We build dispensing robots, rent them to factories and pay for their repairs ourselves. We need a stainless progressive cavity dispensing head, with its servo drive, to lay dots and beads of adhesive, sealant, grease and thermal paste.

1. Volume: 300 heads a year.
2. Output: 1.1 ml a turn and 3.3 to 88 ml a minute. The smallest dose is 0.11 ml. Doses must repeat within 5 %, and the thread must be drawn back after each one.
3. Pressure: up to 20 bar at the inlet and at the outlet.
4. All metal that the product touches must be stainless; hard plating is allowed.
5. The robot carries the head upright. It may be at most 500 mm long, reach at most 55 mm from its axis in any direction (hoses and cables not counted) and weigh at most 4.5 kg.
6. Our clamp is 25 mm high, with a 55 mm bore and two flats 46 mm apart. It must set the head's angle and height.
7. The feed hose needs an M20 × 1.5 male thread with a 10 mm bore. Our needles need a G1/4 male thread.
8. The cabinet supplies 48 V and 60 W and holds the amplifier. Two cables arrive with M8 plugs, four poles for power and eight for position signals.
9. The part that wears first must change with the drive, clamp and feed hose left in place.
10. The drive must come off with hand tools, without opening the wet end.
11. A leaking shaft seal must not let product straight into the bearings.
12. Price aim: 2,400 euros a head.

The maker should be a general precision engineering firm with machining, sheet metal, welding and printing, and with suppliers for castings, mouldings, plating, heat treatment and electronics.

**Design reasoning**

**What 20 bar and 1.1 ml ask for**

At 20 bar the fluid alone needs 2 N/mm² × 1,100 mm³ / 2π = 0.35 N m. Rubber friction, above all after a standstill, is larger and less certain. I allow 3 N m running and 5 N m to break free. At 1.09 ml a turn, top flow needs 88 / 1.09 = 81 rpm; 80 would fall 1 % short. The drive's limit is 90 rpm, or 98 ml a minute, so that slip may take 10 %.

Pressure on the 14 mm shaft pushes it up with 2 × 154 mm² = 308 N. The rotor's share, with 20 bar at the outlet and none at the inlet, is about 2 × 93.5 = 190 N, taken over the stator's slot before its grip.

**Fitting it between 500 mm and 55 mm**

| Choice | Alternative | Why it loses |
|---|---|---|
| Motor in line | Motor beside the body | A 42 mm motor beside a 55 mm body reaches 27.5 + 42 = 69.5 mm from the axis |
| Two gear stages, 25:1 | One stage, 5:1 | 0.2 × 5 = 1 N m, against 3 N m |
| Rod with two pin joints, 26 mm | Flexible steel shaft, 4 mm thick | Over 26 mm it bends at 3 × 200,000 × 4 × 1.35 / 26² = 4,800 MPa; at 400 MPa it needs 90 mm, and the head grows from 454 to 518 mm |
| Bar stock | Investment castings | Bores, threads and seal seats still need machining, so at 300 a year the tools save little |

From the tip up come outlet, stator, inlet chamber, seals, bearings, coupling, gearhead, motor and encoder.

**The pockets**

The rotor is 8 mm round, 1.35 mm off its axis, with a pitch of 13.75 mm. The stator's slot is 7.8 × 13.2 mm and turns once in 27.5 mm. The free area is 89.9 − 50.3 = 39.6 mm², which gives 39.6 × 27.5 = 1,090 mm³ a turn.

Four stages share the pressure at 5 bar each and make the stator 110 mm long. Its rubber is bonded into a steel shell and is 1.9 mm thick at the slot's ends. Shell and lining change as one piece.

**Letting the rotor orbit**

The rod leans asin(1.35 / 26) = 3°. Its balls push in drilled cones; 4 mm pins carry torque and pull. At 5 N m the 6.5 mm neck sees 16 × 5,000 / (π × 6.5³) = 93 MPa. A greased rubber cover keeps product out, and the rod's 12 mm barrel backs it against the feed pressure.

Each 4.2 mm eye leaves 0.2 mm of play over about 9.4 mm. That is 2.4° a joint and about 5° in all, or 0.015 ml. The controller must take this up in the suck-back and always dose forwards.

**Keeping product out of the bearings**

Two 14 × 24 × 7 lip seals stand with an oil-filled room between them, reached through two plugged ports. A washer backs the first seal. Two double-row 20 × 32 × 10 bearings sit either side of a shaft collar: the upper one takes thrust up, the lower one any pull down.

**Motor to pump shaft**

| Item | Needed | Given |
|---|---|---|
| Motor torque at 25:1, before losses | 0.12 N m running, 0.2 peak | 0.2 N m rated; with losses the peak runs briefly above it |
| Motor speed | 90 × 25 = 2,250 rpm | bought servo, to be confirmed |
| Shaft power | 5 N m × 9.42 rad/s = 47 W | 60 W |
| Gearhead | 5 N m | 10 N m |
| Coupling star | 5 N m | 5 N m |

A 5 mm pin at 22 mm radius holds the drive against turning: 5,000 / 22 = 227 N. One M4 screw draws a cotter against the drive's spigot. A groove there still catches the screw if it works loose.

**Joints that hold 20 bar**

Four M4 screws hold pump, seal and bearing housings together. Pressure inside the 27 mm O-ring gland parts them with 1,145 N, or 286 N a screw. The tightening torque that keeps this joint shut is still to be set. At 10 N m the M30 union gives roughly 10,000 / (0.2 × 30) = 1,670 N, against 693 N on the end piece. The end piece stops 0.5 mm short of the pump housing, so that the union clamps the stator's shell.

The thinnest pressure wall that runs all round is 1.1 mm, at the end piece's O-ring groove: 2 × 23.3 / (2 × 1.1) = 21 MPa. The stator's shell is thinner in one spot: 0.7 mm under its dowel, which would see 2 × 17 / (2 × 0.7) = 24 MPa if it ran all round.

**Pieces, and where the price aim bites**

Of the pieces made to drawing, only those that product touches, or would touch past a leaking seal, are 316. Apart from the hardened rod, the other steel ones are 303, which cuts faster. Motor and gearhead are bought.

| Pieces | Material | Process |
|---|---|---|
| Pump and seal housings, inlet flange, end piece, stator shell, bleed screw, seal washer and spacer | 316 | turned, milled where not round |
| Drive shaft | 316, seal track chromed | turned, milled, ground |
| Rotor | 316, hard chrome | turned, helix ball-milled, polished |
| Coupling rod | 420, hardened, balls chromed | turned, drilled, ground |
| Bearing housing, drive flange, union sleeve, cotter, bearing spacer, support ring | 303 | turned, milled where not round |
| Stator lining | FKM | transfer moulded in its shell |
| Motor adapter, cap, cap base | 6061 | milled, for low mass |
| Magnet holder | brass | turned |
| Encoder board | FR4 | etched, placed |

Turning sets the shapes: concentric steps, round pilots, and blind holes that end in a drill's cone. Seals, bearings, pins, O-rings, the coupling's hub and star, and the fixing screws are standard parts.

**Cables**

Both M8 sockets face down from the cap's overhang behind the motor. Three short leads join the board to the motor. No cable crosses a moving joint.

**Assembly and service**

1. Fit the cotter and its keeper, then the shaft with its bearings, support ring and retaining ring.
2. Slide on the seal unit. Pin on rod and rotor, grease the joints and crimp the cover.
3. Pass the pump housing over the rotor and tighten the four long screws. Add bleed screw and inlet.
4. Turn the shaft to draw the stator on, then add end piece and union.
5. Lower the finished drive until the claws drop in, then the pin, and tighten the cotter.

To change a stator, shut the feed, open the bleed screw and run the drive back one turn, so that neither end is left under pressure. Once nothing more comes out of the bleed screw, undo the union, pull the end piece and turn the rotor with the drive, which winds the stator off. To lift the drive, take out the lock screw and free the cotter.

**Check against the brief**

| Need | Verdict |
|---|---|
| 300 a year, general precision firm | Met: bar work and one rubber mould suit it; suppliers mould, plate, harden and make the board |
| Adhesive, sealant, grease, thermal paste | Not shown: the buyer must list the products, and FKM be tested in them for swelling and wear |
| 1.1 ml a turn, 3.3 to 88 ml a minute | Met before slip: 1.09 ml a turn gives 3.3 to 88 ml a minute at 3 to 81 rpm; the drive's limit of 90 rpm makes up for 10 % of slip; slip to be tested |
| 0.11 ml, within 5 %, with draw-back | To be tested; untaken backlash would cost 14 % of the smallest dose |
| 20 bar | Missed at a blocked needle, which can drive the outlet far past 20 bar with only the amplifier's trip against it; at 20 bar, walls met: 24 MPa against 316's yield of about 205 leaves room for notches; the long screws' preload to be set, stator and seals to be tested |
| Stainless in contact | Met: 316, hard chromed on rotor and seal track |
| 500 mm, 55 mm | Met: 454 mm, 47.5 mm |
| 4.5 kg | Met on estimate: 3.3 kg, perhaps 3.7; to be weighed |
| Clamp | Met: 55 mm round, 46 mm flats 29.2 mm long, whose run-outs set the height |
| Hose and needle threads | Met: M20 × 1.5 male with 10 mm bore, G1/4 male |
| 48 V, 60 W, M8 plugs | Plugs met: four and eight poles. Power met running: 3 N m × 9.42 rad/s = 28 W leaves 32 W for losses; the peak's 47 W leaves 13 W, so losses and speed at break-free are to be worked out |
| Wear part | Met for the stator: it comes out below once union and end piece are off |
| Drive removal | Met: one M4 screw and its cotter; the seals stay shut |
| Leak past a seal | Met: oil room and second seal |
| 2,400 euros | Not costed; 303, bar stock and bought drive parts serve it, but pieces, bought parts and assembly must be priced before release |

Trade-offs I accept:

- A rotor change means taking off the pump housing, cutting the crimp rings and pressing out a pin.
- The cover's rings pass the chamber wall by only 0.85 mm.

One I don't accept: there is no relief valve or pressure sensor, only the amplifier's trip at 0.35 N m over running torque; rubber friction is less certain than that, and at a blocked needle 5 N m could reach 5 / 0.35 × 20 = 286 bar, less friction and slip. Before release the outlet needs a burst disc that opens above 20 bar and below what the weakest part bears, into a shield that catches the jet. Still to be worked out are its opening pressure, once tests show what stator and seals bear, a bore that passes the thickest product, a seat without a pocket where adhesive cures, and a place that lets the union come off. The model doesn't yet have the disc or its shield.

The coupling star stays open too: 5 N m at peak against 5 N m rated leaves nothing for shock or heat. Its maker's peak rating must cover both, or a larger star must be drawn.

design.py (build123d, millimetres) builds the pieces and their assembly, and ends with product, the parts list, where each made piece names the folder of its shop programs. Its other words: bodies: what moves as one, the first standing still; joins: how the copies of a body hold; joints: a tree, each at 0 in the pose drawn; couples: gears, screws, belts and cables; cables: drawn only; order: each copy with the way it comes from, and how far; show: about six seconds of the product at work; stands: false if it is held, hung or bolted down; mounted: what a wall, door or bench holds; part_of: the larger machine; yearly: how many are made in a year; spec: the ratings, loads, sizes and flows of such a product; drives: what moves each axis; tools: tool points with their payload; unit: two parts of one bought reducer or screw. Part 1 of 2:

FILE: design.py
"""Inline progressive cavity dispensing head, stainless, 1.1 ml a turn, with its servo drive."""
from math import acos, asin, cos, degrees, dist, radians, sin, tan

from build123d import *


# ---------------------------------------------------------------- heights above the outlet's tip
z_sleeve = 66
z_pump = 90  # lip of the pump housing
z_block = 156
z_seal_housing = 183.5
z_bearing_housing = 200
z_flange = 255.5
z_gearhead = 278
z_adapter = 325.5
z_motor = 354.5
z_base = 434.5
z_cap = 437

# ---------------------------------------------------------------- shop standards
edge = 0.3
lead_in = 0.5
lead_angle = 20  # of the long lead-ins
pilot_play = 0.04  # comes off every round spigot
glue_play = 0.1
bearing_grip = 0.01  # k5 seats
drill_angle = 118
corners = [(1, 1), (-1, 1), (-1, -1), (1, -1)]
upright = (Align.CENTER, Align.CENTER, Align.MIN)
clearance_hole = {1.6: 1.8, 2: 2.2, 3: 3.4, 4: 4.5}
coarse_pitch = {1.6: 0.35, 2: 0.4, 3: 0.5, 4: 0.7, 5: 0.8, 6: 1}

# ---------------------------------------------------------------- rotor and stator: with the grip, the pockets carry 1.1 ml a turn
rotor_d = 8
eccentricity = 1.35
stator_pitch = 27.5
rotor_pitch = stator_pitch / 2
stages = 4  # 5 bar each
stator_length = stages * stator_pitch
stator_grip = 0.2  # on the diameter
z_stator = 23
shell_d, shell_bore = 21, 17
shell_lead = 2  # lead-in for the O-rings, ISO 3601-2: it starts at 19.5, inside their bore
stator_mouth_d, stator_mouth = 14, 3  # lead-in cone at each end
dowel_d, dowel_length, dowel_seat, dowel_seat_d = 3, 8, 1.3, 3.175
z_dowel, keyway_length, keyway_width = 90.3, 9.7, 3.1
z_rotor = 21.5
rotor_helix, rotor_blend, rotor_centre, rotor_tip = 112, 5, 2.2, 1
rotor_crest_d = rotor_d + 2 * eccentricity

# ---------------------------------------------------------------- coupling rod with two pin joints, in the stream from inlet to stator
# At the peak of 5 N m: 93 MPa of shear in the rod's neck, 115 of bending in a pin, 115 on a socket's wall. The balls take the rotor's 190 N of thrust, the pins its pull.
z_upper_joint, rod_length = 172.5, 26  # middle of the upper ball; from ball to ball
rod_tilt = degrees(asin(eccentricity / rod_length))
z_lower_joint = z_upper_joint - rod_length * cos(radians(rod_tilt))
joint_d, joint_bore, joint_rim, ball_play = 13, 9.5, 4.3, 0.06  # the like sockets of rotor and drive shaft; the rim counts from the ball's middle
ball_d = joint_bore - ball_play
rod_d, rod_neck_d, rod_cove, rod_end_angle = 12, 6.5, 1.5, 70  # each ball is faced off at that latitude, clear of its seat
rod_end = ball_d / 2 * sin(radians(rod_end_angle))
joint_pin_d, joint_pin_length, rod_eye_d, rod_swing = 4, 12, 4.2, 3.5  # each eye clears its pin while the ball is seated, and flares by the swing, both ways
cover_wall, cover_lap = 1, 6.5  # it reaches so far past each ball's middle
crimp_width, crimp_wall, crimp_squeeze, crimp_inset = 8, 0.5, 0.2, 1  # each ring lies over a pin's ends and seals beyond them

# ---------------------------------------------------------------- drive shaft
z_shaft = z_upper_joint - joint_rim
shaft_lead = 1.5  # taper that spreads the seals' lips
shaft_collar_d, shaft_collar = 23.5, 6
bearing_bore, bearing_d, bearing_width = 20, 32, 10  # 3804
z_bearing = 210
z_upper_bearing = z_bearing + bearing_width + shaft_collar
support_ring = 1.5  # keeps the retaining ring's lugs off the inner ring; ground to leave 0.1 of end play
z_support = z_bearing - support_ring
circlip_groove_d, circlip_groove, circlip_thickness = 33.7, 1.3, 1.2  # DIN 472 32 x 1.2
coupling_d, claw_height, star_height, star_leg = 19.8, 9, 10, 5
z_star = 242
hub_d, hub_length, star_squeeze, star_pip = 20, 10, 0.1, 1  # claw coupling 20 x 30
z_hub = z_star + star_height

# ---------------------------------------------------------------- end piece and union sleeve
outlet_d, outlet_pitch, outlet_length = 13.157, 1.337, 11.5  # G1/4, ISO 228
outlet_neck_d, outlet_stub = 11, 15.5
outlet_bore, outlet_room_d, outlet_room = 6, 15, 3
end_d, end_chamfer = 25.5, 2.2
end_collar_d, z_end_collar, end_length = 28, 82, 99.5  # it stops short of the pump housing, so the sleeve clamps the stator's steel shell
stator_ring_cord, stator_groove_d, stator_groove = 1.5, 23.3, 2  # O-rings 20 x 1.5
stator_ring_inset = 4.5  # from each end of the stator
z_stator_rings = (z_stator + stator_ring_inset, z_stator + stator_length - stator_ring_inset)
sleeve_d, sleeve_length = 37, 48
sleeve_bore, sleeve_room_d = 25.7, 28.4
sleeve_flats, sleeve_flat_from, sleeve_flat_length, sleeve_turn = 32, 5.5, 20, -52
union_d, union_pitch, union_length, union_relief = 30, 1.5, 15, 4  # M30 x 1.5
dust_groove_d, dust_groove, dust_groove_at = 27.1, 1.5, 3.5  # O-ring 25 x 1

# ---------------------------------------------------------------- pump, seal and bearing housings
body_d, body_flats = 55, 46
tube_d = 34
lip_d, lip_length = 25, 10
neck_d, z_neck, z_collar, collar_length = 25.5, 112, 116, 5
block_flats, block_height = 34.5, 17.5
chamber_d, chamber_bevel, throat_d, throat = 20, 1.2, 17, 2
stack_circle, stack_angle, stack_thread = 47, 25, 10  # four M4, so many degrees off the front and back
stack_screws = [(x * stack_circle / 2 * sin(radians(stack_angle)), y * stack_circle / 2 * cos(radians(stack_angle))) for x, y in corners]
z_bleed = 171
bleed_thread, bleed_room = 8.5, 10  # M6
bleed_passage_d, bleed_passage, bleed_slope = 2, 8.5, 20  # down from the chamber's top, where the air gathers
bleed_head_d, bleed_head, bleed_neck = 9.2, 4.2, 1.8
bleed_nose, bleed_nose_d, bleed_nose_turn = 6.2, 3, 225  # a finger nose on the head's outer part; it points up and back
bleed_washer_bore, bleed_washer_d, bleed_washer = 6.9, 13.2, 1.2
bleed_shank, bleed_relief_d, bleed_relief, bleed_hole_d, bleed_vent_d, bleed_vent, bleed_key, bleed_socket = 8, 4.8, 2, 1.5, 1.2, 3.5, 4, 2.8
z_inlet = 164
inlet_d, inlet_pitch, inlet_length, inlet_bore = 20, 1.5, 12, 10  # M20 x 1.5 male
inlet_neck_d, inlet_neck, inlet_plate, inlet_ear, inlet_screws, inlet_blend = 15, 5, 7, 10, 30, 2.5
inlet_seat_d, inlet_seat, inlet_gland, inlet_thread = 14, 3.5, 1.2, 7  # O-ring 11 x 1.5
inlet_access_d = 3.8  # lets the key through to the rear stack screws
lower_pilot, upper_pilot, pilot_end_play = 3, 7, 0.1  # only the flanges' faces bear
seal_bore, seal_d, seal_width = 14, 24, 7
backing_width, lantern_width, lantern_bore, lantern_groove_d, lantern_groove, lantern_hole_d = 2.5, 8, 17, 21, 4, 2.5
backing_bore, spacer_play, seal_grip, seal_lip, seal_end_play = 14.3, 0.1, 0.2, 0.6, 0.5
z_chamber_top = z_seal_housing - lower_pilot
z_seal = z_chamber_top + seal_end_play
z_lantern = z_seal + seal_width + backing_width
face_gland_d, face_gland = 27, 0.8  # O-ring 25 x 1
z_ports, port_angles, port_flat, port_thread = 194.5, (225, 315), 27, 9.5  # two M5 flushing ports
port_gland_d = 7.4  # O-rings 5 x 1
z_flat_end = 229.2  # the side flats run out at 45 degrees from here
bearing_shoulder_d, bearing_shoulder = 28, 3
z_lock, lock_x, lock_recess_d, lock_floor = 246, -16.5, 11.5, -15
cotter_d, cotter_face = 9, -15.8
cotter_length, cotter_travel, cotter_play = 12, 1.8, 0.1
cotter_thread = 5  # depth of an M5 extraction thread, whose 4.2 core passes the lock screw
keeper_y, keeper_length, keeper_dog_d, keeper_dog, keeper_play = -12, 5, 2, 1, 0.1  # M3 dog point, keys the cotter and keeps it in
cotter_slot, cotter_slot_depth, cotter_take_up, cotter_release = 2.4, 1, 0.4, 1.4
lock_thread_from, lock_spot_y, lock_spot_d = 13, 19.5, 6.35
pin_d, pin_length, pin_radius, pin_depth, pin_play, pin_grip = 5, 16, 22, 12, 0.1, 0.02  # the claws are half in before the pin lands

# ---------------------------------------------------------------- drive flange
flange_step_d, flange_step, flange_chamfer = 52, 1, 6
spigot_d, spigot_length, spigot_lead, flange_bore = 34, 15.5, 1.5, 22
lock_groove_d, lock_groove = 28.5, 4.5
flange_counterbore_d, flange_grip = 7.6, 15

# ---------------------------------------------------------------- gearhead: size 40, 25:1; face with four M4 on 34, pilot 26, shaft 10
gear_d, gear_ring_d, gear_ring = 40, 39.5, 6
type_plate, type_plate_corner, type_plate_proud, z_type_plate = (16, 29), 2, 0.15, 301  # on the left, blank
gear_circle, gear_pilot_d, gear_pilot, gear_shaft_d = 34, 26, 2, 10
gear_screws = [(x * gear_circle / 2 * cos(radians(45)), y * gear_circle / 2 * sin(radians(45))) for x, y in corners]
key_width, key_length, key_seat, z_key = 3, 14, 1.8, 261  # DIN 6885 A
key_top = gear_shaft_d / 2 - key_seat + key_width
gear_module, sun_teeth, planet_teeth, ring_teeth, planets = 0.6, 12, 18, 48, 3
stage_ratio = 1 + ring_teeth / sun_teeth
planet_radius = gear_module * (sun_teeth + planet_teeth) / 2
planet_width, planet_pin_d, pin_head_d, pin_head, carrier_d, carrier_web, gear_gap = 7, 4, 5.5, 0.8, 26, 3, 0.2
gear_bearing_d, gear_bearing_width, gear_seat_d = 19, 5, 35  # 6800
z_output_bearings = (277, 286)
z_carrier = 292
stage_height = carrier_web + planet_width + 2 * gear_gap
z_planets = [z_carrier + carrier_web + gear_gap + k * stage_height for k in range(2)]
planet_places = [(planet_radius * cos(radians(a)), planet_radius * sin(radians(a)), z) for z in z_planets for a in range(0, 360, 360 // planets)]
z_input_bearing, gear_web_d, gear_shoulder_d, gear_backlash = 314, 16, 12, 0.06
z_gear_screws, gear_screw_head, gear_screw_top, adapter_screw_angles = 322, 6, 19.9, (0, 90, 180, 270)

# ---------------------------------------------------------------- motor adapter
adapter_side, adapter_corner = 40, 2
pocket_from, pocket_height, pocket_land = 7, 16, 13
adapter_spigot, adapter_bore, adapter_access_d = 6.3, 18, 4  # the spigot ends clear of the gearhead's input bearing, so only the shoulder seats
z_input_screw, input_hub_d, z_input_top, access_thread = 338, 16, 345, 7.5

# ---------------------------------------------------------------- motor: NEMA 17 face, four M3 on a 31 square, pilot 22, shaft 5
motor_side, bell_length, bell_corner, stack_corner = 42, 10, 4, 7
motor_length = z_base - z_motor
stack_length = motor_length - 2 * bell_length
motor_holes, motor_pilot_d, motor_pilot, motor_shaft_d, motor_shaft, motor_flat = 31, 22, 2, 5, 24, 0.5
motor_screws = [(x * motor_holes / 2, y * motor_holes / 2) for x, y in corners]
motor_bearing_d, motor_bearing_width, bell_room_d, bell_room = 16, 5, 36, 4  # 625
z_motor_bearings = (z_motor + bell_length - bell_room - motor_bearing_width, z_base - bell_length + bell_room)
motor_bore, motor_slots, motor_tooth, motor_air_gap, motor_tail, motor_flat_length, bell_thread = 20, 6, 4, 0.4, 2, 18, 4.5
winding_bore, winding_d, winding_head, motor_shoulder_d = 22, 34, 3, 8

# ---------------------------------------------------------------- cap, base and encoder board
cap_width, cap_depth, cap_height, cap_corner, cap_bevel = 44.5, 65, 13.7, 2, 0.7
cap_y = (cap_depth - cap_width) / 2  # it overhangs the motor at the back
cap_back = cap_y + cap_depth / 2
cap_wall, cap_roof, room_corner = 2, 1.5, 5
room_width, room_depth = cap_width - 2 * cap_wall, cap_depth - 2 * cap_wall
fins, fin_pitch, fin_width, fin_height, fin_length, fin_bevel = 8, 5, 1.6, 3.3, 60, 0.4
cap_screw_inset = 2
cap_thread = 4.5  # M1.6
cap_screws = [(x * (cap_width / 2 - cap_screw_inset), cap_y + y * (cap_depth / 2 - cap_screw_inset)) for x, y in corners]
base_thickness = z_cap - z_base
base_bore, base_step, base_step_play, countersink_d = 11, 1.5, 0.1, 6.72
lead_x, lead_y, lead_pitch, lead_bend, lead_slot = 11, -7, 2.5, 5, (9, 3.5)  # the motor's three leads
boss_d, boss_height = 5, 4.5
board_width, board_depth, board_y, board_thickness, board_corner = 38, 58, 10, 1.2, 4
board_holes = [(-7, -15), (7, -15), (2, 21)]
z_board = z_cap + boss_height
z_board_top = z_board + board_thickness
magnet_d, magnet_height, magnet_gap, holder_d, holder_length = 6, 3, 0.5, 8, 7
z_holder = z_board - magnet_gap - holder_length
phase_header, phase_lead_d = (9.9, 11.5, 6.1), 1.3  # JST XH: wide, deep, high
header_y, plug_proud, plug_grip = 12, 0.8, 0.06  # the header's mouth
socket_y, socket_d, socket_pitch, socket_length, socket_mouth = 34, 8, 1, 12, 6  # M8 sockets, IEC 61076-2-104, under the overhang
socket_hole_d, socket_flats, socket_nut = 8.4, 10, 2
# Contacts from number 1 on, as seen from above through the board; the four run 1, 2, 4, 3 round their circle.
power_contacts = [(1.7, -0.5), (1.08, 1.45), (-1.7, -0.5), (-1.08, 1.45)]
signal_contacts = [*[(2.25 * sin(radians(k * 360 / 7)), -2.25 * cos(radians(k * 360 / 7))) for k in range(7)], (0, 0)]
sockets = [(lead_x, socket_y), (-lead_x, socket_y)]
earth_hole = (0, socket_y)
bosses = [*board_holes, earth_hole]


# ================================================================ helpers
def outline(*points):
    """Half section of a turned piece as (radius, z), from corners (diameter, z) or (diameter, z, chamfer)."""
    plain, result = [(p[0] / 2, p[1]) for p in points], []
    for k, point in enumerate(points):
        here = plain[k]
        if len(point) == 2:
            result.append(here)
            continue
        for other in (plain[k - 1], plain[(k + 1) % len(plain)]):
            result.append(tuple(a + (b - a) * point[2] / dist(here, other) for a, b in zip(here, other)))
    return result


def half_section(points):
    with BuildSketch(Plane.XZ) as sketch:
        with BuildLine():
            Polyline(points, close=True)
        make_face()
    return sketch.sketch


def drill_point(d):
    return d / 2 / tan(radians(drill_angle / 2))


def drilled(d, depth):
    """A blind hole that ends in the drill's point, down from the origin."""
    with BuildPart() as hole:
        revolve(half_section(outline((0, 0), (d, 0), (d, -depth), (0, -depth - drill_point(d)))), Axis.Z)
    return hole.part


def tap_drill_depth(d, depth):
    return depth + 3 * coarse_pitch[d]


def tapped(d, depth):
    """A blind thread and the tap drill's hole under it, down from the origin."""
    with BuildPart() as hole:
        add(drilled(d - coarse_pitch[d], tap_drill_depth(d, depth)))
        Cylinder(d / 2, depth, align=(Align.CENTER, Align.CENTER, Align.MAX))
    return hole.part


def led_in(d, length):
    """The diameter at which a long lead-in starts."""
    return d - 2 * length * tan(radians(lead_angle))


def radial(angle, radius, z):
    """A place on a radius, its own z pointing outward."""
    return Rot(0, 0, angle) * Location((radius, 0, z), (0, 90, 0))


def facing_front(x, y, z):
    return Location((x, y, z), (90, 0, 0))


def facing_back(x, y, z):
    return Location((x, y, z), (-90, 0, 0))


def facing_down(x, y, z):
    return Location((x, y, z), (180, 0, 0))


def beyond_flats(across, z=0, turn=0):
    """What two flats take off a round piece; they face +x and -x before the turn."""
    with BuildSketch(Plane.XY.offset(z)) as sketch:
        with PolarLocations(across / 2 + body_d / 4, 2, turn):
            Rectangle(body_d / 2, 2 * body_d)
    return sketch.sketch


def claws(z, turn):
    """Two opposite quadrants between the legs of the coupling's star."""
    with BuildSketch(Plane.XY.offset(z)) as sketch:
        with PolarLocations(0, 2, turn), Locations((star_leg / 2, star_leg / 2)):
            Rectangle(coupling_d, coupling_d, align=Align.MIN)
        Circle(coupling_d / 2, mode=Mode.INTERSECT)
    return sketch.sketch


def bevelled_square(side, corner):
    with BuildSketch() as sketch:
        Rectangle(side, side)
        chamfer(sketch.vertices(), corner)
    return sketch.sketch


def cut_groove(inner_d, outer_d, z, width):
    """The ring that a grooving tool takes out, up from z."""
    with BuildPart() as groove:
        revolve(half_section(outline((inner_d, z), (outer_d, z), (outer_d, z + width), (inner_d, z + width))), Axis.Z)
    return groove.part


# ================================================================ pump end
z_outlet_room = z_stator - outlet_room
end_piece_outline = outline(
    (outlet_bore, 0), (outlet_d, 0, outlet_pitch), (outlet_d, outlet_length), (outlet_neck_d, outlet_length + 1), (outlet_neck_d, outlet_stub),
    (end_d, outlet_stub, end_chamfer), (end_d, z_end_collar), (end_collar_d, z_end_collar), (end_collar_d, end_length, lead_in),
    (lip_d, end_length, lead_in), (lip_d, z_pump - lead_in), (shell_d, z_pump - lead_in, lead_in), (shell_d, z_stator),
    (outlet_room_d, z_stator), (outlet_room_d, z_outlet_room), (outlet_bore, z_outlet_room - drill_point(outlet_room_d - outlet_bore)))


def make_end_piece():
    with BuildPart() as piece:
        revolve(half_section(end_piece_outline), Axis.Z)
        add(cut_groove(shell_bore, stator_groove_d, z_stator_rings[0] - stator_groove / 2, stator_groove), mode=Mode.SUBTRACT)
    return piece.part


sleeve_thread_from = sleeve_length - union_length
sleeve_outline = outline(
    (sleeve_bore, 0, edge), (sleeve_d, 0, end_chamfer), (sleeve_d, sleeve_length, lead_in), (union_d, sleeve_length, 1), (union_d, sleeve_thread_from),
    (sleeve_room_d, sleeve_thread_from), (sleeve_room_d, z_end_collar - z_sleeve), (sleeve_bore, z_end_collar - z_sleeve, lead_in))


def make_union_sleeve():
    with BuildPart() as piece:
        revolve(half_section(sleeve_outline), Axis.Z)
        add(cut_groove(end_d, union_d + lead_in, sleeve_thread_from - union_relief, union_relief), mode=Mode.SUBTRACT)
        add(cut_groove(end_d, dust_groove_d, dust_groove_at - dust_groove / 2, dust_groove), mode=Mode.SUBTRACT)
        extrude(beyond_flats(sleeve_flats, sleeve_flat_from, 90), sleeve_flat_length, mode=Mode.SUBTRACT)
    return piece.part


shell_fit_d = shell_d - pilot_play
shell_outline = outline(
    (shell_bore, 0), (led_in(shell_fit_d, shell_lead), 0), (shell_fit_d, shell_lead),
    (shell_fit_d, stator_length - shell_lead), (led_in(shell_fit_d, shell_lead), stator_length), (shell_bore, stator_length))
dowel_middle = z_dowel + dowel_length / 2 - z_stator


def make_stator_shell():
    seat_y = dowel_seat - (shell_d + dowel_seat_d) / 2
    with BuildPart() as piece:
        revolve(half_section(shell_outline), Axis.Z)
        with BuildSketch(Plane.YZ), Locations((seat_y, dowel_middle)):
            SlotCenterToCenter(dowel_length, dowel_seat_d, rotation=90)
            Rectangle(dowel_seat_d, 2 * dowel_length, align=(Align.MAX, Align.CENTER), mode=Mode.INTERSECT)
        revolve(axis=Axis((0, seat_y, 0), (0, 0, 1)), mode=Mode.SUBTRACT)
    return piece.part


def stator_bore(z_from, z_to):
    """The two-start bore: a slot that turns once, right-handed, in each stator pitch."""
    with BuildSketch(Plane.XY.offset(z_from)) as slot:
        SlotCenterToCenter(4 * eccentricity, rotor_d - stator_grip, rotation=360 * z_from / stator_pitch)
    return Solid.extrude_linear_with_rotation(slot.sketch.face(), (0, 0, z_from), (0, 0, z_to - z_from), 360 * (z_to - z_from) / stator_pitch)


lining_outline = outline(
    (0, stator_mouth), (stator_mouth_d, 0), (shell_bore, 0), (shell_bore, stator_length), (stator_mouth_d, stator_length), (0, stator_length - stator_mouth))


def make_stator_lining():
    with BuildPart() as piece:
        revolve(half_section(lining_outline), Axis.Z)
        add(stator_bore(-1, stator_length + 1), mode=Mode.SUBTRACT)
    return piece.part


joint_apex = ball_d / 2 / sin(radians(drill_angle / 2))  # the ball rests in the drill's cone
joint_floor = joint_apex - drill_point(joint_bore)


def joint_socket(z, way):
    """Corners of a socket round a ball at z, from its outside to the axis; way is 1 if it opens upward."""
    return (joint_d, z + way * joint_rim, lead_in), (joint_bore, z + way * joint_rim, edge), (joint_bore, z - way * joint_floor), (0, z - way * joint_apex)


rotor_neck, rotor_joint = rotor_helix + rotor_blend, z_lower_joint - z_rotor
rotor_shoulder, rotor_length = rotor_neck + (joint_d - rotor_crest_d) / 2, rotor_joint + joint_rim
rotor_head_outline = outline((0, rotor_neck), (rotor_crest_d, rotor_neck), (joint_d, rotor_shoulder), *joint_socket(rotor_joint, 1))


def rotor_turn(z):
    """The way in which the rotor's round section stands off its axis at z, in degrees."""
    return 360 * (z + z_rotor - z_stator) / rotor_pitch


def rotor_section(z):
    """Round everywhere; over the blend it moves onto the axis and grows to the crest's diameter."""
    offset = eccentricity * min(1, (rotor_neck - z) / rotor_blend)
    with BuildSketch(Plane.XY.offset(z)) as sketch, PolarLocations(offset, 1, rotor_turn(z), rotate=False):
        Circle(rotor_crest_d / 2 - offset)
    return sketch.sketch.face()


def make_rotor():
    sections = 14
    with BuildPart() as piece:
        add(Solid.extrude_linear_with_rotation(rotor_section(0), (0, 0, 0), (0, 0, rotor_helix), 360 * rotor_helix / rotor_pitch))
        loft([rotor_section(rotor_helix + rotor_blend * k / sections) for k in range(sections + 1)])
        revolve(half_section(outline((rotor_crest_d - 2 * rotor_tip, 0), (rotor_crest_d + 2 * rotor_tip, 0), (rotor_crest_d + 2 * rotor_tip, 2 * rotor_tip))), Axis.Z, mode=Mode.SUBTRACT)
        Cone(rotor_centre * tan(radians(30)), 0, rotor_centre, align=upright, mode=Mode.SUBTRACT)
        revolve(half_section(rotor_head_outline), Axis.Z)
        with Locations(facing_front(0, 0, rotor_joint)):
            Hole((joint_pin_d - pin_grip) / 2)
    return piece.part


cove_centre = rod_neck_d / 2 + rod_cove
cove_angle = degrees(acos(cove_centre / (ball_d / 2 + rod_cove)))  # above the ball's equator, where the neck's cove leaves it
cove_height = cove_centre * tan(radians(cove_angle))
rod_shoulder = cove_height + rod_cove


def make_coupling_rod():
    """Two balls, the lower one round the origin, and between them a barrel that backs the cover against the feed pressure."""
    with BuildPart() as piece:
        with BuildSketch(Plane.XZ):
            with BuildLine():
                ball = CenterArc((0, 0), ball_d / 2, -rod_end_angle, rod_end_angle + cove_angle)
                cove = ThreePointArc(ball @ 1, (rod_neck_d / 2, cove_height), (cove_centre, rod_shoulder))
                Polyline(cove @ 1, (rod_d / 2 - edge, rod_shoulder), (rod_d / 2, rod_shoulder + edge), (rod_d / 2, rod_length / 2), (0, rod_length / 2), (0, -rod_end), ball @ 0)
            make_face()
        revolve(axis=Axis.Z)
        with Locations([Rot(90 + way * rod_swing, 0, 0) for way in (-1, 1)]):
            Hole(rod_eye_d / 2)
        mirror(about=Plane.XY.offset(rod_length / 2))
    return piece.part


def cover_skin(wall):
    """The hose as it lies stretched over both sockets and on the rod, round the lower ball at the origin."""
    rise = z_upper_joint - z_lower_joint
    lower = [(joint_d, 0, -cover_lap), (joint_d, 0, joint_rim), (rod_d + ball_play, -eccentricity / 3, rise / 3)]
    with BuildPart() as skin:
        for d, x, z in [*lower, *[(d, -eccentricity - x, rise - z) for d, x, z in lower[::-1]]]:
            with BuildSketch(Plane.XY.offset(z)), Locations((x, 0)):
                Circle(d / 2 + wall)
        loft(ruled=True)
    return skin.part


def make_joint_cover():
    with BuildPart() as piece:
        add(cover_skin(cover_wall))
        add(cover_skin(0), mode=Mode.SUBTRACT)
    return piece.part


shaft_top = z_star - z_shaft
shaft_seats = (z_bearing - z_shaft, z_upper_bearing - z_shaft)
shaft_seat_d = bearing_bore + bearing_grip
shaft_track = joint_rim + cover_lap + shaft_lead
drive_shaft_outline = outline(
    *joint_socket(joint_rim, -1)[::-1], (joint_d, shaft_track - shaft_lead), (seal_bore, shaft_track),
    (seal_bore, shaft_seats[0] - 1), (shaft_seat_d, shaft_seats[0] - 1, lead_in),
    (shaft_seat_d, shaft_seats[0] + bearing_width), (shaft_collar_d, shaft_seats[0] + bearing_width), (shaft_collar_d, shaft_seats[1]),
    (shaft_seat_d, shaft_seats[1]), (shaft_seat_d, shaft_seats[1] + bearing_width), (coupling_d, shaft_seats[1] + bearing_width + lead_in),
    (coupling_d, shaft_top), (0, shaft_top))


def make_drive_shaft():
    with BuildPart() as piece:
        revolve(half_section(drive_shaft_outline), Axis.Z)
        with Locations(facing_front(0, 0, joint_rim)):
            Hole((joint_pin_d - pin_grip) / 2)
        extrude(claws(shaft_top, 0), claw_height)
    return piece.part


spacer_length = shaft_collar - spacer_play  # short, so that each bearing takes the thrust one way
bearing_spacer_outline = outline((bearing_shoulder_d, 0, edge), (bearing_d - spacer_play, 0, edge), (bearing_d - spacer_play, spacer_length, edge), (bearing_shoulder_d, spacer_length))


def make_bearing_spacer():
    with BuildPart() as piece:
        revolve(half_section(bearing_spacer_outline), Axis.Z)
    return piece.part


support_ring_outline = outline((bearing_shoulder_d, 0, edge), (bearing_d - spacer_play, 0, edge), (bearing_d - spacer_play, support_ring), (bearing_shoulder_d, support_ring))


def make_support_ring():
    with BuildPart() as piece:
        revolve(half_section(support_ring_outline), Axis.Z)
    return piece.part


# ================================================================ housings
pump_length = z_seal_housing - z_pump
block_from = z_block - z_pump
stator_stop = z_stator + stator_length - z_pump
collar_top = z_collar + collar_length - z_pump
pump_housing_outline = outline(
    (shell_d, 0, lead_in), (lip_d - pilot_play, 0, lead_in), (lip_d - pilot_play, lip_length), (union_d, lip_length, 1), (union_d, z_neck - z_pump),
    (neck_d, z_neck - z_pump), (neck_d, z_collar - z_pump), (sleeve_d, z_collar - z_pump, lead_in), (sleeve_d, collar_top),
    (tube_d, collar_top + (sleeve_d - tube_d) / 2), (tube_d, block_from), (body_d, block_from), (body_d, pump_length, edge),
    (bearing_d, pump_length, lead_in), (bearing_d, pump_length - lower_pilot), (chamber_d, pump_length - lower_pilot, chamber_bevel),
    (chamber_d, stator_stop + 2 * throat), (throat_d, stator_stop + throat), (throat_d, stator_stop), (shell_d, stator_stop))
bleed_mouth = (-(chamber_d + chamber_bevel) / 2, 0, pump_length - lower_pilot - chamber_bevel / 2)


def make_pump_housing():
    with BuildPart() as piece:
        revolve(half_section(pump_housing_outline), Axis.Z)
        add(cut_groove(shell_bore, stator_groove_d, z_stator_rings[1] - z_pump - stator_groove / 2, stator_groove), mode=Mode.SUBTRACT)
        extrude(beyond_flats(body_flats, block_from), pump_length, mode=Mode.SUBTRACT)
        extrude(beyond_flats(block_flats, block_from, 90), block_height, mode=Mode.SUBTRACT)
        with Locations([(x, y, block_from + block_height) for x, y in stack_screws]):
            Cylinder(clearance_hole[4] / 2, block_height, align=upright, mode=Mode.SUBTRACT)
        with BuildSketch(Plane.XZ):  # keyway for the stator's dowel
            SlotOverall(2 * keyway_length, keyway_width, rotation=90)
        extrude(amount=lip_d, mode=Mode.SUBTRACT)
        with Locations(radial(180, body_flats / 2, z_bleed - z_pump)):
            Hole(6 / 2, bleed_thread)  # M6
            add(drilled(6 - coarse_pitch[6], bleed_room), mode=Mode.SUBTRACT)
        with Locations(Location(bleed_mouth, (0, bleed_slope, 0))):
            Hole(bleed_passage_d / 2, bleed_passage)
        with Locations(facing_back(0, block_flats / 2, z_inlet - z_pump)):
            CounterBoreHole(inlet_bore / 2, inlet_seat_d / 2, inlet_seat, block_flats / 2)
            with GridLocations(inlet_screws, 0, 2, 1):
                add(tapped(4, inlet_thread), mode=Mode.SUBTRACT)
    return piece.part


seal_housing_length = z_bearing_housing - z_seal_housing
seal_stack = seal_end_play + 2 * seal_width + backing_width + lantern_width
seal_housing_outline = outline(
    (face_gland_d, pilot_end_play - lower_pilot), (bearing_d - pilot_play, pilot_end_play - lower_pilot, lead_in), (bearing_d - pilot_play, 0), (body_d, 0, edge),
    (body_d, seal_housing_length, edge), (bearing_d - pilot_play, seal_housing_length), (bearing_d - pilot_play, seal_housing_length + upper_pilot, lead_in),
    (lantern_bore, seal_housing_length + upper_pilot), (lantern_bore, seal_stack - lower_pilot), (seal_d, seal_stack - lower_pilot),
    (seal_d, face_gland - lower_pilot, edge), (face_gland_d, face_gland - lower_pilot))


def make_seal_housing():
    with BuildPart() as piece:
        revolve(half_section(seal_housing_outline), Axis.Z)
        extrude(beyond_flats(body_flats), seal_housing_length, mode=Mode.SUBTRACT)
        with Locations(stack_screws):
            Hole(clearance_hole[4] / 2)
        with Locations([radial(angle, port_flat, z_ports - z_seal_housing) for angle in port_angles]):
            Box(body_d, body_d, 1, align=upright, mode=Mode.SUBTRACT)
            CounterBoreHole(5 / 2, port_gland_d / 2, face_gland, port_thread)  # M5
            add(drilled(5 - coarse_pitch[5], port_flat - lantern_bore / 2), mode=Mode.SUBTRACT)
    return piece.part


backing_outline = outline((backing_bore, 0, edge), (seal_d - spacer_play, 0, edge), (seal_d - spacer_play, backing_width, edge), (backing_bore, backing_width))


def make_backing_washer():
    with BuildPart() as piece:
        revolve(half_section(backing_outline), Axis.Z)
    return piece.part


lantern_outline = outline((lantern_bore, 0, edge), (seal_d - spacer_play, 0, edge), (seal_d - spacer_play, lantern_width, edge), (lantern_bore, lantern_width))


def make_seal_spacer():
    with BuildPart() as piece:
        revolve(half_section(lantern_outline), Axis.Z)
        add(cut_groove(lantern_groove_d, seal_d, (lantern_width - lantern_groove) / 2, lantern_groove), mode=Mode.SUBTRACT)
        with Locations(radial(0, 0, lantern_width / 2)):
            Hole(lantern_hole_d / 2)
    return piece.part


housing_length = z_flange - z_bearing_housing
bearing_stop = z_upper_bearing + bearing_width - z_bearing_housing
cotter_room = cotter_face + cotter_length + cotter_travel - lock_floor
bearing_housing_outline = outline(
    (bearing_d, 0, lead_in), (body_d, 0, edge), (body_d, housing_length, edge), (spigot_d, housing_length, lead_in), (spigot_d, bearing_stop + bearing_shoulder),
    (bearing_shoulder_d, bearing_stop + bearing_shoulder), (bearing_shoulder_d, bearing_stop), (bearing_d, bearing_stop))


def make_bearing_housing():
    flat_end, lock = z_flat_end - z_bearing_housing, z_lock - z_bearing_housing
    run_out = body_d - body_flats
    with BuildPart() as piece:
        revolve(half_section(bearing_housing_outline), Axis.Z)
        add(cut_groove(bearing_bore, circlip_groove_d, z_support - z_bearing_housing - circlip_groove, circlip_groove), mode=Mode.SUBTRACT)
        with BuildSketch(Plane.XZ):
            Polygon((body_flats / 2, 0), (body_flats / 2 + run_out, 0), (body_flats / 2 + run_out, flat_end + run_out), (body_flats / 2, flat_end), align=None)
            mirror(about=Plane.YZ)
        extrude(amount=body_d / 2, both=True, mode=Mode.SUBTRACT)
        with Locations([facing_down(x, y, 0) for x, y in stack_screws]):
            add(tapped(4, stack_thread), mode=Mode.SUBTRACT)
        with Locations((0, pin_radius, housing_length)):
            add(drilled(pin_d + pin_play, pin_length - pin_depth + 1), mode=Mode.SUBTRACT)
            CounterSinkHole((pin_d + pin_play) / 2, (pin_d + pin_play) / 2 + lead_in, 1, 90)
        with Locations(facing_front(lock_x, lock_floor, lock)):  # the lock screw passes through the spigot's groove
            CounterBoreHole(clearance_hole[4] / 2, lock_recess_d / 2, 0, lock_thread_from - lock_floor)
            Hole(cotter_d / 2, cotter_room)
        with Locations(facing_back(lock_x, lock_spot_y, lock)):
            CounterBoreHole(4 / 2, lock_spot_d / 2, 0, lock_spot_y)  # M4
        with Locations((lock_x, keeper_y, housing_length)):
            Hole(3 / 2, housing_length - lock)  # M3
    return piece.part


cotter_outline = outline(
    (clearance_hole[4], -cotter_length), (cotter_d - cotter_play, -cotter_length, lead_in), (cotter_d - cotter_play, 0),
    (5, 0), (5, -cotter_thread), (clearance_hole[4], -cotter_thread))
cotter_slot_floor = (cotter_d - cotter_play) / 2 - cotter_slot_depth
cotter_slot_ends = (cotter_face - keeper_y + cotter_take_up, cotter_face - keeper_y - cotter_release)


def make_lock_cotter():
    """The lock screw wedges its scallop against the drive flange's spigot."""
    with BuildPart() as piece:
        revolve(half_section(cotter_outline), Axis.Z)
        with BuildSketch(Plane.XZ), Locations((-lock_x, cotter_face)):
            Circle((spigot_d - pilot_play) / 2)
        extrude(amount=cotter_d, both=True, mode=Mode.SUBTRACT)
        with BuildSketch(Plane.XZ.offset(-cotter_slot_floor)), Locations((0, sum(cotter_slot_ends) / 2)):
            SlotCenterToCenter(cotter_take_up + cotter_release, cotter_slot, rotation=90)
        extrude(amount=-cotter_d, mode=Mode.SUBTRACT)
    return piece.part


bleed_top = bleed_neck + bleed_head
bleed_screw_outline = outline(
    (bleed_hole_d, -bleed_shank), (6, -bleed_shank, 0.7), (6, -bleed_relief), (bleed_relief_d, -bleed_relief), (bleed_relief_d, 0),
    (bleed_head_d, 0), (bleed_head_d, bleed_top), (0, bleed_top),
    (0, drill_point(bleed_hole_d) + edge - bleed_vent), (bleed_hole_d, edge - bleed_vent))


def bleed_head_sketch():
    tangent = acos((bleed_head_d - bleed_nose_d) / 2 / bleed_nose)
    flank = [(x + d / 2 * cos(tangent), d / 2 * sin(tangent)) for x, d in ((bleed_nose, bleed_nose_d), (0, bleed_head_d))]
    with BuildSketch(Plane.XY.offset(bleed_neck).rotated((0, 0, bleed_nose_turn))) as sketch:
        Circle(bleed_head_d / 2)
        Polygon(*flank, *[(x, -y) for x, y in flank[::-1]], align=None)
        with Locations((bleed_nose, 0)):
            Circle(bleed_nose_d / 2)
    return sketch.sketch


def make_bleed_screw():
    with BuildPart() as piece:
        revolve(half_section(bleed_screw_outline), Axis.Z)
        extrude(bleed_head_sketch(), bleed_head)
        with Locations(radial(0, 0, -bleed_vent)):  # stands free of the housing after three turns
            Cylinder(bleed_vent_d / 2, bleed_relief_d, align=upright, mode=Mode.SUBTRACT)
        with Locations((0, 0, bleed_top)):
            add(drilled(bleed_key, bleed_socket + lead_in), mode=Mode.SUBTRACT)
        with BuildSketch(Plane.XY.offset(bleed_top)):
            RegularPolygon(bleed_key / 2 + pilot_play, 6, major_radius=False)
        extrude(amount=-bleed_socket, mode=Mode.SUBTRACT)
    return piece.part


inlet_top = inlet_plate + inlet_neck + inlet_length
inlet_outline = outline(
    (inlet_bore, inlet_gland - inlet_seat), (inlet_seat_d - pilot_play, inlet_gland - inlet_seat, edge), (inlet_seat_d - pilot_play, 0), (inlet_neck_d, 0),
    (inlet_neck_d, inlet_top - inlet_length), (inlet_d, inlet_top - inlet_length), (inlet_d, inlet_top, 1.2), (inlet_bore, inlet_top, 1))
inlet_access = [(x, y - block_flats / 2) for x, y in stack_screws if y > 0]


def inlet_plate_sketch():
    with BuildSketch() as sketch:
        Circle(inlet_neck_d / 2 + edge)
        SlotCenterToCenter(inlet_screws, inlet_ear)
        fillet(sketch.vertices().filter_by(lambda v: abs(v.X) < inlet_neck_d / 2), inlet_blend)
    return sketch.sketch


def make_inlet_flange():
    with BuildPart() as piece:
        extrude(inlet_plate_sketch(), inlet_plate)
        Hole(inlet_bore / 2)
        revolve(half_section(inlet_outline), Axis.Z)
        with GridLocations(inlet_screws, 0, 2, 1):
            Hole(clearance_hole[4] / 2)
        with Locations([facing_front(x, 0, z) for x, z in inlet_access]):
            Hole(inlet_access_d / 2)
    return piece.part


# ================================================================ drive
flange_length = z_gearhead - z_flange
drive_flange_outline = outline(
    (flange_bore, -spigot_length, lead_in), (led_in(spigot_d - pilot_play, spigot_lead), -spigot_length), (spigot_d - pilot_play, spigot_lead - spigot_length),
    (spigot_d - pilot_play, 0), (flange_step_d, 0), (flange_step_d, flange_step),
    (body_d, flange_step, edge), (body_d, flange_length, flange_chamfer), (gear_pilot_d, flange_length, lead_in),
    (gear_pilot_d, flange_length - gear_pilot - 1), (flange_bore, flange_length - gear_pilot - 1))
lock_groove_from = z_lock - z_flange - lock_groove / 2  # a slack lock screw still catches in it


def make_drive_flange():
    with BuildPart() as piece:
        revolve(half_section(drive_flange_outline), Axis.Z)
        add(cut_groove(lock_groove_d, spigot_d, lock_groove_from, lock_groove), mode=Mode.SUBTRACT)
        with Locations([facing_down(x, y, flange_length - flange_grip) for x, y in gear_screws]):
            CounterBoreHole(clearance_hole[4] / 2, flange_counterbore_d / 2, 0)
        with Locations(facing_down(0, pin_radius, 0)):
            add(drilled(pin_d - pin_grip, pin_depth + 1), mode=Mode.SUBTRACT)
    return piece.part


adapter_length = z_motor - z_adapter
pocket_floor = (adapter_side + pocket_land) / 2 * cos(radians(45))


def make_motor_adapter():
    with BuildPart() as piece:
        extrude(bevelled_square(adapter_side, adapter_corner), adapter_length)
        with BuildSketch():
            Circle((gear_seat_d - pilot_play) / 2)
        extrude(amount=-adapter_spigot)
        chamfer(piece.edges().sort_by(Axis.Z)[0], lead_in)
        for turn in (45, 135):
            extrude(beyond_flats(2 * pocket_floor, pocket_from, turn), pocket_height, mode=Mode.SUBTRACT)
        with Locations((0, 0, adapter_length)):
            CounterBoreHole(adapter_bore / 2, motor_pilot_d / 2, motor_pilot + 1)
        chamfer(piece.edges().filter_by(GeomType.CIRCLE).sort_by(Axis.Z)[-1], lead_in)
        with Locations(motor_screws):
            Hole(clearance_hole[3] / 2)
            Cylinder(adapter_access_d / 2, pocket_from, align=upright, mode=Mode.SUBTRACT)  # for the key
        with Locations([radial(angle, 0, z_gear_screws - z_adapter) for angle in adapter_screw_angles]):
            Cylinder(3 / 2, gear_d / 2, align=upright, mode=Mode.SUBTRACT)  # M3
        with Locations(radial(90, adapter_side / 2, z_input_screw - z_adapter)):  # reaches the input hub's screw; the plug's M6 ends well short of the hub
            CounterBoreHole((6 - coarse_pitch[6]) / 2, 6 / 2, access_thread, adapter_side / 2)
    return piece.part


def make_cap_base():
    with BuildPart() as piece:
        with BuildSketch(), Locations((0, cap_y)):
            RectangleRounded(cap_width, cap_depth, cap_corner)
        extrude(amount=base_thickness)
        with BuildSketch(Plane.XY.offset(base_thickness)), Locations((0, cap_y)):  # locates the cap
            RectangleRounded(room_width - 2 * base_step_play, room_depth - 2 * base_step_play, room_corner)
        extrude(amount=base_step)
        with Locations(bosses):
            Cylinder(boss_d / 2, base_thickness + boss_height, align=upright)
            Hole(2 / 2)  # M2
        with Locations(sockets):
            Hole(socket_hole_d / 2)
        Hole(base_bore / 2)
        with Locations(cap_screws):
            Hole(clearance_hole[1.6] / 2)
        with Locations([(x, y, base_thickness + base_step) for x, y in motor_screws]):
            CounterSinkHole(clearance_hole[3] / 2, countersink_d / 2, counter_sink_angle=90)
        extrude(lead_slot_sketch(), base_thickness + base_step, mode=Mode.SUBTRACT)
    return piece.part


def lead_slot_sketch():
    with BuildSketch() as sketch, Locations((lead_x, lead_y)):
        SlotOverall(*lead_slot)
    return sketch.sketch


def make_cap():
    with BuildPart() as piece:
        with BuildSketch(), Locations((0, cap_y)):
            RectangleRounded(cap_width, cap_depth, cap_corner)
        extrude(amount=cap_height)
        chamfer(piece.edges().group_by(Axis.Z)[-1], cap_bevel)
        chamfer(piece.edges().group_by(Axis.Z)[0], edge)
        with BuildSketch(), Locations((0, cap_y)):
            RectangleRounded(room_width, room_depth, room_corner)
        extrude(amount=cap_height - cap_roof, mode=Mode.SUBTRACT)
        with Locations((0, cap_y, cap_height)), GridLocations(fin_pitch, 0, fins, 1):
            Box(fin_width, fin_length, fin_height, align=upright)
        chamfer(piece.edges().group_by(Axis.Z)[-1].filter_by(Axis.Y), fin_bevel)
        with Locations([facing_down(x, y, 0) for x, y in cap_screws]):
            add(tapped(1.6, cap_thread), mode=Mode.SUBTRACT)
    return piece.part


def make_encoder_board():
    with BuildPart() as piece:
        with BuildSketch():
            with Locations((0, board_y)):
                RectangleRounded(board_width, board_depth, board_corner)
            with Locations(bosses):
                Circle(clearance_hole[2] / 2, mode=Mode.SUBTRACT)
            add(lead_slot_sketch(), mode=Mode.SUBTRACT)
            with Locations((lead_x, lead_y)):  # open to the edge: the board comes off the leads with their plug on
                Rectangle(board_width / 2, lead_slot[1], align=(Align.MIN, Align.CENTER), mode=Mode.SUBTRACT)
        extrude(amount=board_thickness)
    return piece.part


holder_socket = z_base + motor_tail - z_holder
holder_outline = outline(
    (motor_shaft_d + glue_play, 0), (holder_d, 0, edge), (holder_d, holder_length, edge), (magnet_d + glue_play, holder_length),
    (magnet_d + glue_play, holder_length - magnet_height), (0, holder_length - magnet_height), (0, holder_socket), (motor_shaft_d + glue_play, holder_socket))


def make_magnet_holder():
    with BuildPart() as piece:
        revolve(half_section(holder_outline), Axis.Z)
    return piece.part


# ================================================================ bought motor
def make_motor_front_bell():
    with BuildPart() as piece:
        extrude(bevelled_square(motor_side, bell_corner), bell_length)
        chamfer(piece.edges().group_by(Axis.Z)[0], lead_in)
        with Locations((0, 0, -motor_pilot)):
            Cylinder((motor_pilot_d - pilot_play) / 2, motor_pilot, align=upright)
        with Locations((0, 0, bell_length)):
            CounterBoreHole(motor_bearing_d / 2, bell_room_d / 2, bell_room, bell_room + motor_bearing_width)
        Hole(base_bore / 2)
        with Locations(motor_screws):
            Hole(3 / 2, bell_thread)
    return piece.part


def make_motor_rear_bell():
    with BuildPart() as piece:
        extrude(bevelled_square(motor_side, bell_corner), bell_length)
        with Locations(facing_down(0, 0, 0)):
            CounterBoreHole(motor_bearing_d / 2, bell_room_d / 2, bell_room, bell_room + motor_bearing_width)
        Hole(base_bore / 2)
        with Locations([(x, y, bell_length) for x, y in motor_screws]):
            Hole(3 / 2, bell_thread)
        extrude(lead_slot_sketch(), bell_length, mode=Mode.SUBTRACT)
    return piece.part


def make_motor_grommet():
    """Takes the three leads out through the rear bell and the cap's base."""
    with BuildPart() as piece:
        extrude(lead_slot_sketch(), bell_length - bell_room + base_thickness + base_step)
        with Locations((lead_x, lead_y)), GridLocations(lead_pitch, 0, 3, 1):
            Hole(phase_lead_d / 2)
    return piece.part


def winding_slots():
    with BuildSketch() as sketch:
        Circle(winding_d / 2)
        Circle(winding_bore / 2, mode=Mode.SUBTRACT)
        with PolarLocations(winding_d / 2, motor_slots):
            Rectangle(winding_d / 2, motor_tooth, mode=Mode.SUBTRACT)
    return sketch.sketch


def make_motor_stator():
    with BuildPart() as piece:
        extrude(bevelled_square(motor_side, stack_corner), stack_length)
        Hole(motor_bore / 2)
        extrude(winding_slots(), stack_length, mode=Mode.SUBTRACT)
    return piece.part


def make_motor_winding():
    with BuildPart() as piece:
        extrude(winding_slots(), stack_length)
        with Locations((0, 0, -winding_head), (0, 0, stack_length)):
            add(make_ring(winding_bore, winding_d, winding_head))
    return piece.part


def make_motor_rotor():
    shoulder, magnet_from = bell_length - bell_room, bell_length + 1
    with BuildPart() as piece:
        with Locations((0, 0, -motor_shaft)):
            Cylinder(motor_shaft_d / 2, motor_shaft + motor_length + motor_tail, align=upright)
        chamfer(piece.edges().filter_by(GeomType.CIRCLE), edge)
        with Locations((0, 0, motor_length / 2)):
            Cylinder(motor_shoulder_d / 2, motor_length - 2 * shoulder)
            Cylinder(motor_bore / 2 - motor_air_gap, motor_length - 2 * magnet_from)
        with Locations((0, motor_shaft_d - motor_flat, -motor_shaft)):
            Box(motor_shaft_d, motor_shaft_d, motor_flat_length, align=upright, mode=Mode.SUBTRACT)
    return piece.part


# ================================================================ bought gearhead
def gear(teeth, z=0, turn=0, inside=False):
    """Stub involute teeth of 20 degrees, one of them centred on the angle turn; inside: the room within a ring gear."""
    pitch = gear_module * teeth / 2
    base = pitch * cos(radians(20))
    tip, root = (pitch + gear_module, pitch - 0.8 * gear_module) if inside else (pitch + 0.8 * gear_module, pitch - gear_module)
    foot = max(root, base)

    def flank(radius, side, tooth):
        unrolled = [tan(acos(base / r)) - acos(base / r) for r in (pitch, max(radius, base))]
        half = 90 / teeth + degrees(unrolled[0] - unrolled[1] + (1 if inside else -1) * gear_backlash / 4 / pitch)
        angle = radians(turn + 360 * tooth / teeth + side * half)
        return radius * cos(angle), radius * sin(angle)

    with BuildSketch(Plane.XY.offset(z)) as sketch:
        with BuildLine():
            for k in range(teeth):
                for side in (-1, 1):
                    ThreePointArc(*[flank(r, side, k) for r in (foot, pitch, tip)])
                    if root < foot:
                        Line(flank(root, side, k), flank(foot, side, k))
                Line(flank(tip, -1, k), flank(tip, 1, k))
                Line(flank(root, 1, k), flank(root, -1, k + 1))
        make_face()
    return sketch.sketch


def make_gear_ring():
    z0 = z_gearhead + gear_ring
    length, teeth_from, teeth_to = z_adapter - z0, z_carrier - lead_in - z0, z_input_bearing - 1 - z0
    with BuildPart() as piece:
        with BuildSketch(Plane.YZ), Locations((0, z_type_plate - z0)):
            RectangleRounded(*type_plate, type_plate_corner)
        extrude(amount=-gear_d)
        add(make_ring(gear_seat_d, gear_d + 2 * type_plate_proud, length), mode=Mode.INTERSECT)
        revolve(half_section(outline(
            (gear_seat_d, 0), (gear_d, 0), (gear_d, length, edge), (gear_seat_d, length, lead_in), (gear_seat_d, teeth_to),
            (carrier_d, teeth_to), (carrier_d, teeth_from), (gear_seat_d, teeth_from))), Axis.Z)
        extrude(gear(ring_teeth, turn=180 / ring_teeth, inside=True), length, dir=(0, 0, 1), mode=Mode.SUBTRACT)
        with Locations([radial(angle, gear_screw_top, z_gear_screws - z0) for angle in adapter_screw_angles]):
            CounterSinkHole(3.2 / 2, gear_screw_head / 2, gear_d / 4, 90)
    return piece.part


def make_gear_output_flange():
    lower, upper, top = z_output_bearings[0] + gear_bearing_width - z_gearhead, z_output_bearings[1] - z_gearhead, z_carrier - lead_in - z_gearhead
    with BuildPart() as piece:
        revolve(half_section(outline(
            (gear_bearing_d, -gear_pilot), (gear_pilot_d - pilot_play, -gear_pilot, edge), (gear_pilot_d - pilot_play, 0), (gear_ring_d, 0), (gear_ring_d, gear_ring),
            (gear_seat_d, gear_ring), (gear_seat_d, top), (gear_bearing_d, top), (gear_bearing_d, upper), (gear_web_d, upper), (gear_web_d, lower), (gear_bearing_d, lower))), Axis.Z)
        with Locations(gear_screws):
            Cylinder(4 / 2, gear_ring, align=upright, mode=Mode.SUBTRACT)
    return piece.part


def make_gear_input_plate():
    with BuildPart() as piece:
        revolve(half_section(outline(
            (gear_web_d, -1), (gear_seat_d, -1), (gear_seat_d, gear_bearing_width - lead_in), (gear_bearing_d, gear_bearing_width - lead_in), (gear_bearing_d, 0), (gear_web_d, 0))), Axis.Z)
    return piece.part


def carrier():
    with BuildPart() as piece:
        Cylinder(carrier_d / 2, carrier_web, align=upright)
        with PolarLocations(planet_radius, planets):
            Cylinder((planet_pin_d - pilot_play) / 2, stage_height - gear_gap, align=upright)
            with Locations((0, 0, stage_height - gear_gap - pin_head)):
                Cylinder(pin_head_d / 2, pin_head, align=upright)
    return piece.part


def make_output_carrier():
    with BuildPart() as piece:
        add(carrier())
        revolve(half_section(outline(
            (0, z_hub - z_carrier), (gear_shaft_d, z_hub - z_carrier, lead_in), (gear_shaft_d, -1), (gear_shoulder_d, -1), (gear_shoulder_d, 0), (0, 0))), Axis.Z)
        with Locations((0, 0, z_key - z_carrier)):
            add(make_key(), mode=Mode.SUBTRACT)
    return piece.part


def make_middle_carrier():
    with BuildPart() as piece:
        add(carrier())
        extrude(gear(sun_teeth), planet_width + gear_gap, dir=(0, 0, -1))
    return piece.part

def make_planet():
    with BuildPart() as piece:
        extrude(gear(planet_teeth, turn=180 / planet_teeth), planet_width, dir=(0, 0, 1))
        with Locations((0, 0, planet_width)):
            CounterBoreHole(planet_pin_d / 2, pin_head_d / 2 + gear_gap, pin_head + gear_gap / 2)
    return piece.part


def make_input_sun():
    top, floor = z_input_top - z_input_bearing, z_motor - motor_shaft - 1 - z_input_bearing
    with BuildPart() as piece:
        revolve(half_section(outline(
            (0, 0), (gear_shaft_d, 0), (gear_shaft_d, gear_bearing_width), (gear_shoulder_d, gear_bearing_width), (gear_shoulder_d, floor), (input_hub_d, floor),
            (input_hub_d, top, lead_in), (motor_shaft_d, top, lead_in), (motor_shaft_d, floor), (0, floor))), Axis.Z)
        extrude(gear(sun_teeth), z_input_bearing - z_planets[1], dir=(0, 0, -1))
        with Locations(radial(90, 0, z_input_screw - z_input_bearing)):
            Cylinder(4 / 2, input_hub_d, align=upright, mode=Mode.SUBTRACT)
    return piece.part


def make_key():
    with BuildPart() as piece:
        with BuildSketch(Plane.YZ.offset(gear_shaft_d / 2 - key_seat)):
            SlotOverall(key_length, key_width, rotation=90)
        extrude(amount=key_width)
    return piece.part


# ================================================================ other bought parts
def make_coupling_hub():
    with BuildPart() as piece:
        revolve(half_section(outline((gear_shaft_d, 0), (hub_d, 0), (hub_d, hub_length, lead_in), (gear_shaft_d, hub_length, lead_in))), Axis.Z)
        Box(key_top + gear_gap, key_width, hub_length, align=(Align.MIN, Align.CENTER, Align.MIN), mode=Mode.SUBTRACT)
        extrude(claws(0, 90), -claw_height)
        with Locations(radial(180, 0, hub_length / 2)):
            Cylinder(3 / 2, hub_d, align=upright, mode=Mode.SUBTRACT)
    return piece.part


def make_coupling_star():
    with BuildPart() as piece:
        with BuildSketch(Plane.XY.offset(star_pip)):
            with PolarLocations(0, 2, 0, 180):
                Rectangle(coupling_d, star_leg + 2 * star_squeeze)
            Circle(coupling_d / 2 - edge, mode=Mode.INTERSECT)
        extrude(amount=star_height - 2 * star_pip)
        Cylinder(star_leg / 2 - lead_in, star_height, align=upright)
    return piece.part


def make_ring(bore, outside, width):
    """A washer, or one ring of a bearing."""
    with BuildPart() as piece:
        Cylinder(outside / 2, width, align=upright)
        Hole(bore / 2)
    return piece.part


def make_bleed_washer():
    with BuildPart() as piece:
        revolve(half_section(outline((bleed_washer_bore, 0), (bleed_washer_d, 0), (bleed_washer_d, bleed_washer, lead_in), (bleed_washer_bore, bleed_washer))), Axis.Z)
    return piece.part


def make_bearing_ring(bore, outside):
    with BuildPart() as piece:
        add(make_ring(bore, outside, bearing_width))
        chamfer(piece.edges().filter_by(GeomType.CIRCLE), edge)
    return piece.part


def make_shaft_seal():
    """Its lip and its open side face the fluid, toward -z."""
    with BuildPart() as piece:
        revolve(half_section(outline(
            (seal_bore + 1, 0.5), (seal_bore + 3.5, 0.5), (seal_bore + 3.5, seal_width - 2), (seal_d - 3.5, seal_width - 2), (seal_d - 3.5, 0),
            (seal_d + seal_grip, 0), (seal_d + seal_grip, seal_width, lead_in), (seal_bore + 0.6, seal_width), (seal_bore + 0.6, 3), (seal_bore - seal_lip, 1.5))), Axis.Z)
    return piece.part


def make_retaining_ring():
    with BuildPart() as piece:
        with BuildSketch():
            Circle(circlip_groove_d / 2)
            with Locations((0.6, 0)):
                Circle(circlip_groove_d / 2 - 2.6, mode=Mode.SUBTRACT)
            with PolarLocations(13.6, 2, -20, 80):
                Circle(2.3)
                Circle(1.25, mode=Mode.SUBTRACT)
            Rectangle(circlip_groove_d, 5.5, align=(Align.MIN, Align.CENTER), mode=Mode.SUBTRACT)
        extrude(amount=circlip_thickness)
    return piece.part


def make_o_ring(bore, cord):
    with BuildPart() as piece:
        Torus((bore + cord) / 2, cord / 2)
    return piece.part


def make_pin(d, length):
    with BuildPart() as piece:
        revolve(half_section(outline((0, 0), (d, 0, d / 10), (d, length, d / 10), (0, length))), Axis.Z)
    return piece.part


def make_magnet():
    with BuildPart() as piece:
        Cylinder(magnet_d / 2, magnet_height, align=upright)
    return piece.part


def socket_screw(points, key, socket):
    with BuildPart() as piece:
        revolve(half_section(points), Axis.Z)
        with BuildSketch(Plane.XY.offset(max(z for r, z in points))):
            RegularPolygon(key / 2, 6, major_radius=False)
        extrude(amount=-socket, mode=Mode.SUBTRACT)
    return piece.part


def make_cap_screw(d, length):
    head, key = {1.6: (3, 1.5), 2: (3.8, 1.5), 3: (5.5, 2.5), 4: (7, 3), 5: (8.5, 4)}[d]
    return socket_screw(outline((0, -length), (d, -length, 0.12 * d), (d, 0), (head, 0), (head, d, d / 10), (0, d)), key, 0.55 * d)


def make_lock_screw():
    return socket_screw(outline((0, -35), (4, -35, lead_in), (4, 0), (7.6, 0), (7.6, 0.35), (6.8, 0.9), (5.2, 1.7), (3.6, 2.2), (0, 2.2)), 2.5, 1.3)


def make_countersunk_screw(head, length):
    return socket_screw(outline((0, -length), (3, -length, edge), (3, (3 - head) / 2), (head, 0), (0, 0)), 2, 1.3)


def make_set_screw(d, length):
    return socket_screw(outline((0, -length), (d, -length, 0.12 * d), (d, 0), (0, 0)), d / 2, 0.4 * length)


def make_keeper_screw():
    shoulder = keeper_dog - keeper_length
    return socket_screw(outline((0, -keeper_length), (keeper_dog_d, -keeper_length), (keeper_dog_d, shoulder), (3, shoulder, edge), (3, 0), (0, 0)), 1.5, 2)


def make_socket(contacts):
    """M8 socket for a board behind a panel: hexagon collar toward -z, then the threaded barrel with its keyed mouth."""
    floor = socket_length - socket_mouth
    with BuildPart() as piece:
        with BuildSketch():
            RegularPolygon(socket_flats / 2, 6, major_radius=False)
        extrude(amount=base_step - boss_height)
        revolve(half_section(outline((0, 0), (socket_d, 0), (socket_d, socket_length, lead_in), (socket_mouth, socket_length, edge), (socket_mouth, floor), (0, floor))), Axis.Z)
        with Locations((0, 0, floor)):
            with Locations([(x, -y) for x, y in contacts]):  # without their solder tails
                Cylinder(0.4, 4.5, align=upright)
            with Locations((0, socket_mouth / 2)):
                Box(1, 1.2, 5, align=upright)
    return piece.part


def make_socket_nut():
    with BuildPart() as piece:
        with BuildSketch():
            RegularPolygon(socket_flats / 2, 6, major_radius=False)
        extrude(amount=socket_nut)
        Hole(socket_d / 2)
    return piece.part


def make_plug(width, depth, height):
    with BuildPart() as piece:
        with BuildSketch(Plane.XZ.offset(-plug_proud)), Locations((0, height / 2)):
            Rectangle(width - 1.6, height - 1.6)
            Rectangle(1.5, height / 2 - edge, align=(Align.CENTER, Align.MIN))  # key
        extrude(amount=plug_proud + 0.6 * depth)
    return piece.part


def make_header(width, depth, height):
    """A side-entry header with its mouth at y = 0, open toward +y."""
    with BuildPart() as piece:
        Box(width, depth, height, align=(Align.CENTER, Align.MAX, Align.MIN))
        add(make_plug(width - plug_grip, depth, height), mode=Mode.SUBTRACT)
    return piece.part


if __name__ == "__main__":
    stator_ring = make_o_ring(20, stator_ring_cord)
    thin_ring = make_o_ring(25, 1)
    shaft_seal = make_shaft_seal()
    inner_ring, outer_ring = make_bearing_ring(bearing_bore, 23.8), make_bearing_ring(24, bearing_d)
    gear_inner_ring, gear_outer_ring = make_ring(gear_shaft_d, 12.9, gear_bearing_width), make_ring(13, gear_bearing_d, gear_bearing_width)
    motor_inner_ring, motor_outer_ring = make_ring(motor_shaft_d, 8.5, motor_bearing_width), make_ring(8.6, motor_bearing_d, motor_bearing_width)
    planet = make_planet()
    joint_places = [(0, z_upper_joint, 1), (eccentricity, z_lower_joint, -1)]
    crimp_bore, crimp_middle = joint_d + 2 * (cover_wall - crimp_squeeze), cover_lap - crimp_inset - crimp_width / 2
    crimp_ring = make_ring(crimp_bore, crimp_bore + 2 * crimp_wall, crimp_width)
    z_motor_washers = z_adapter + pocket_from + pocket_height - 0.5
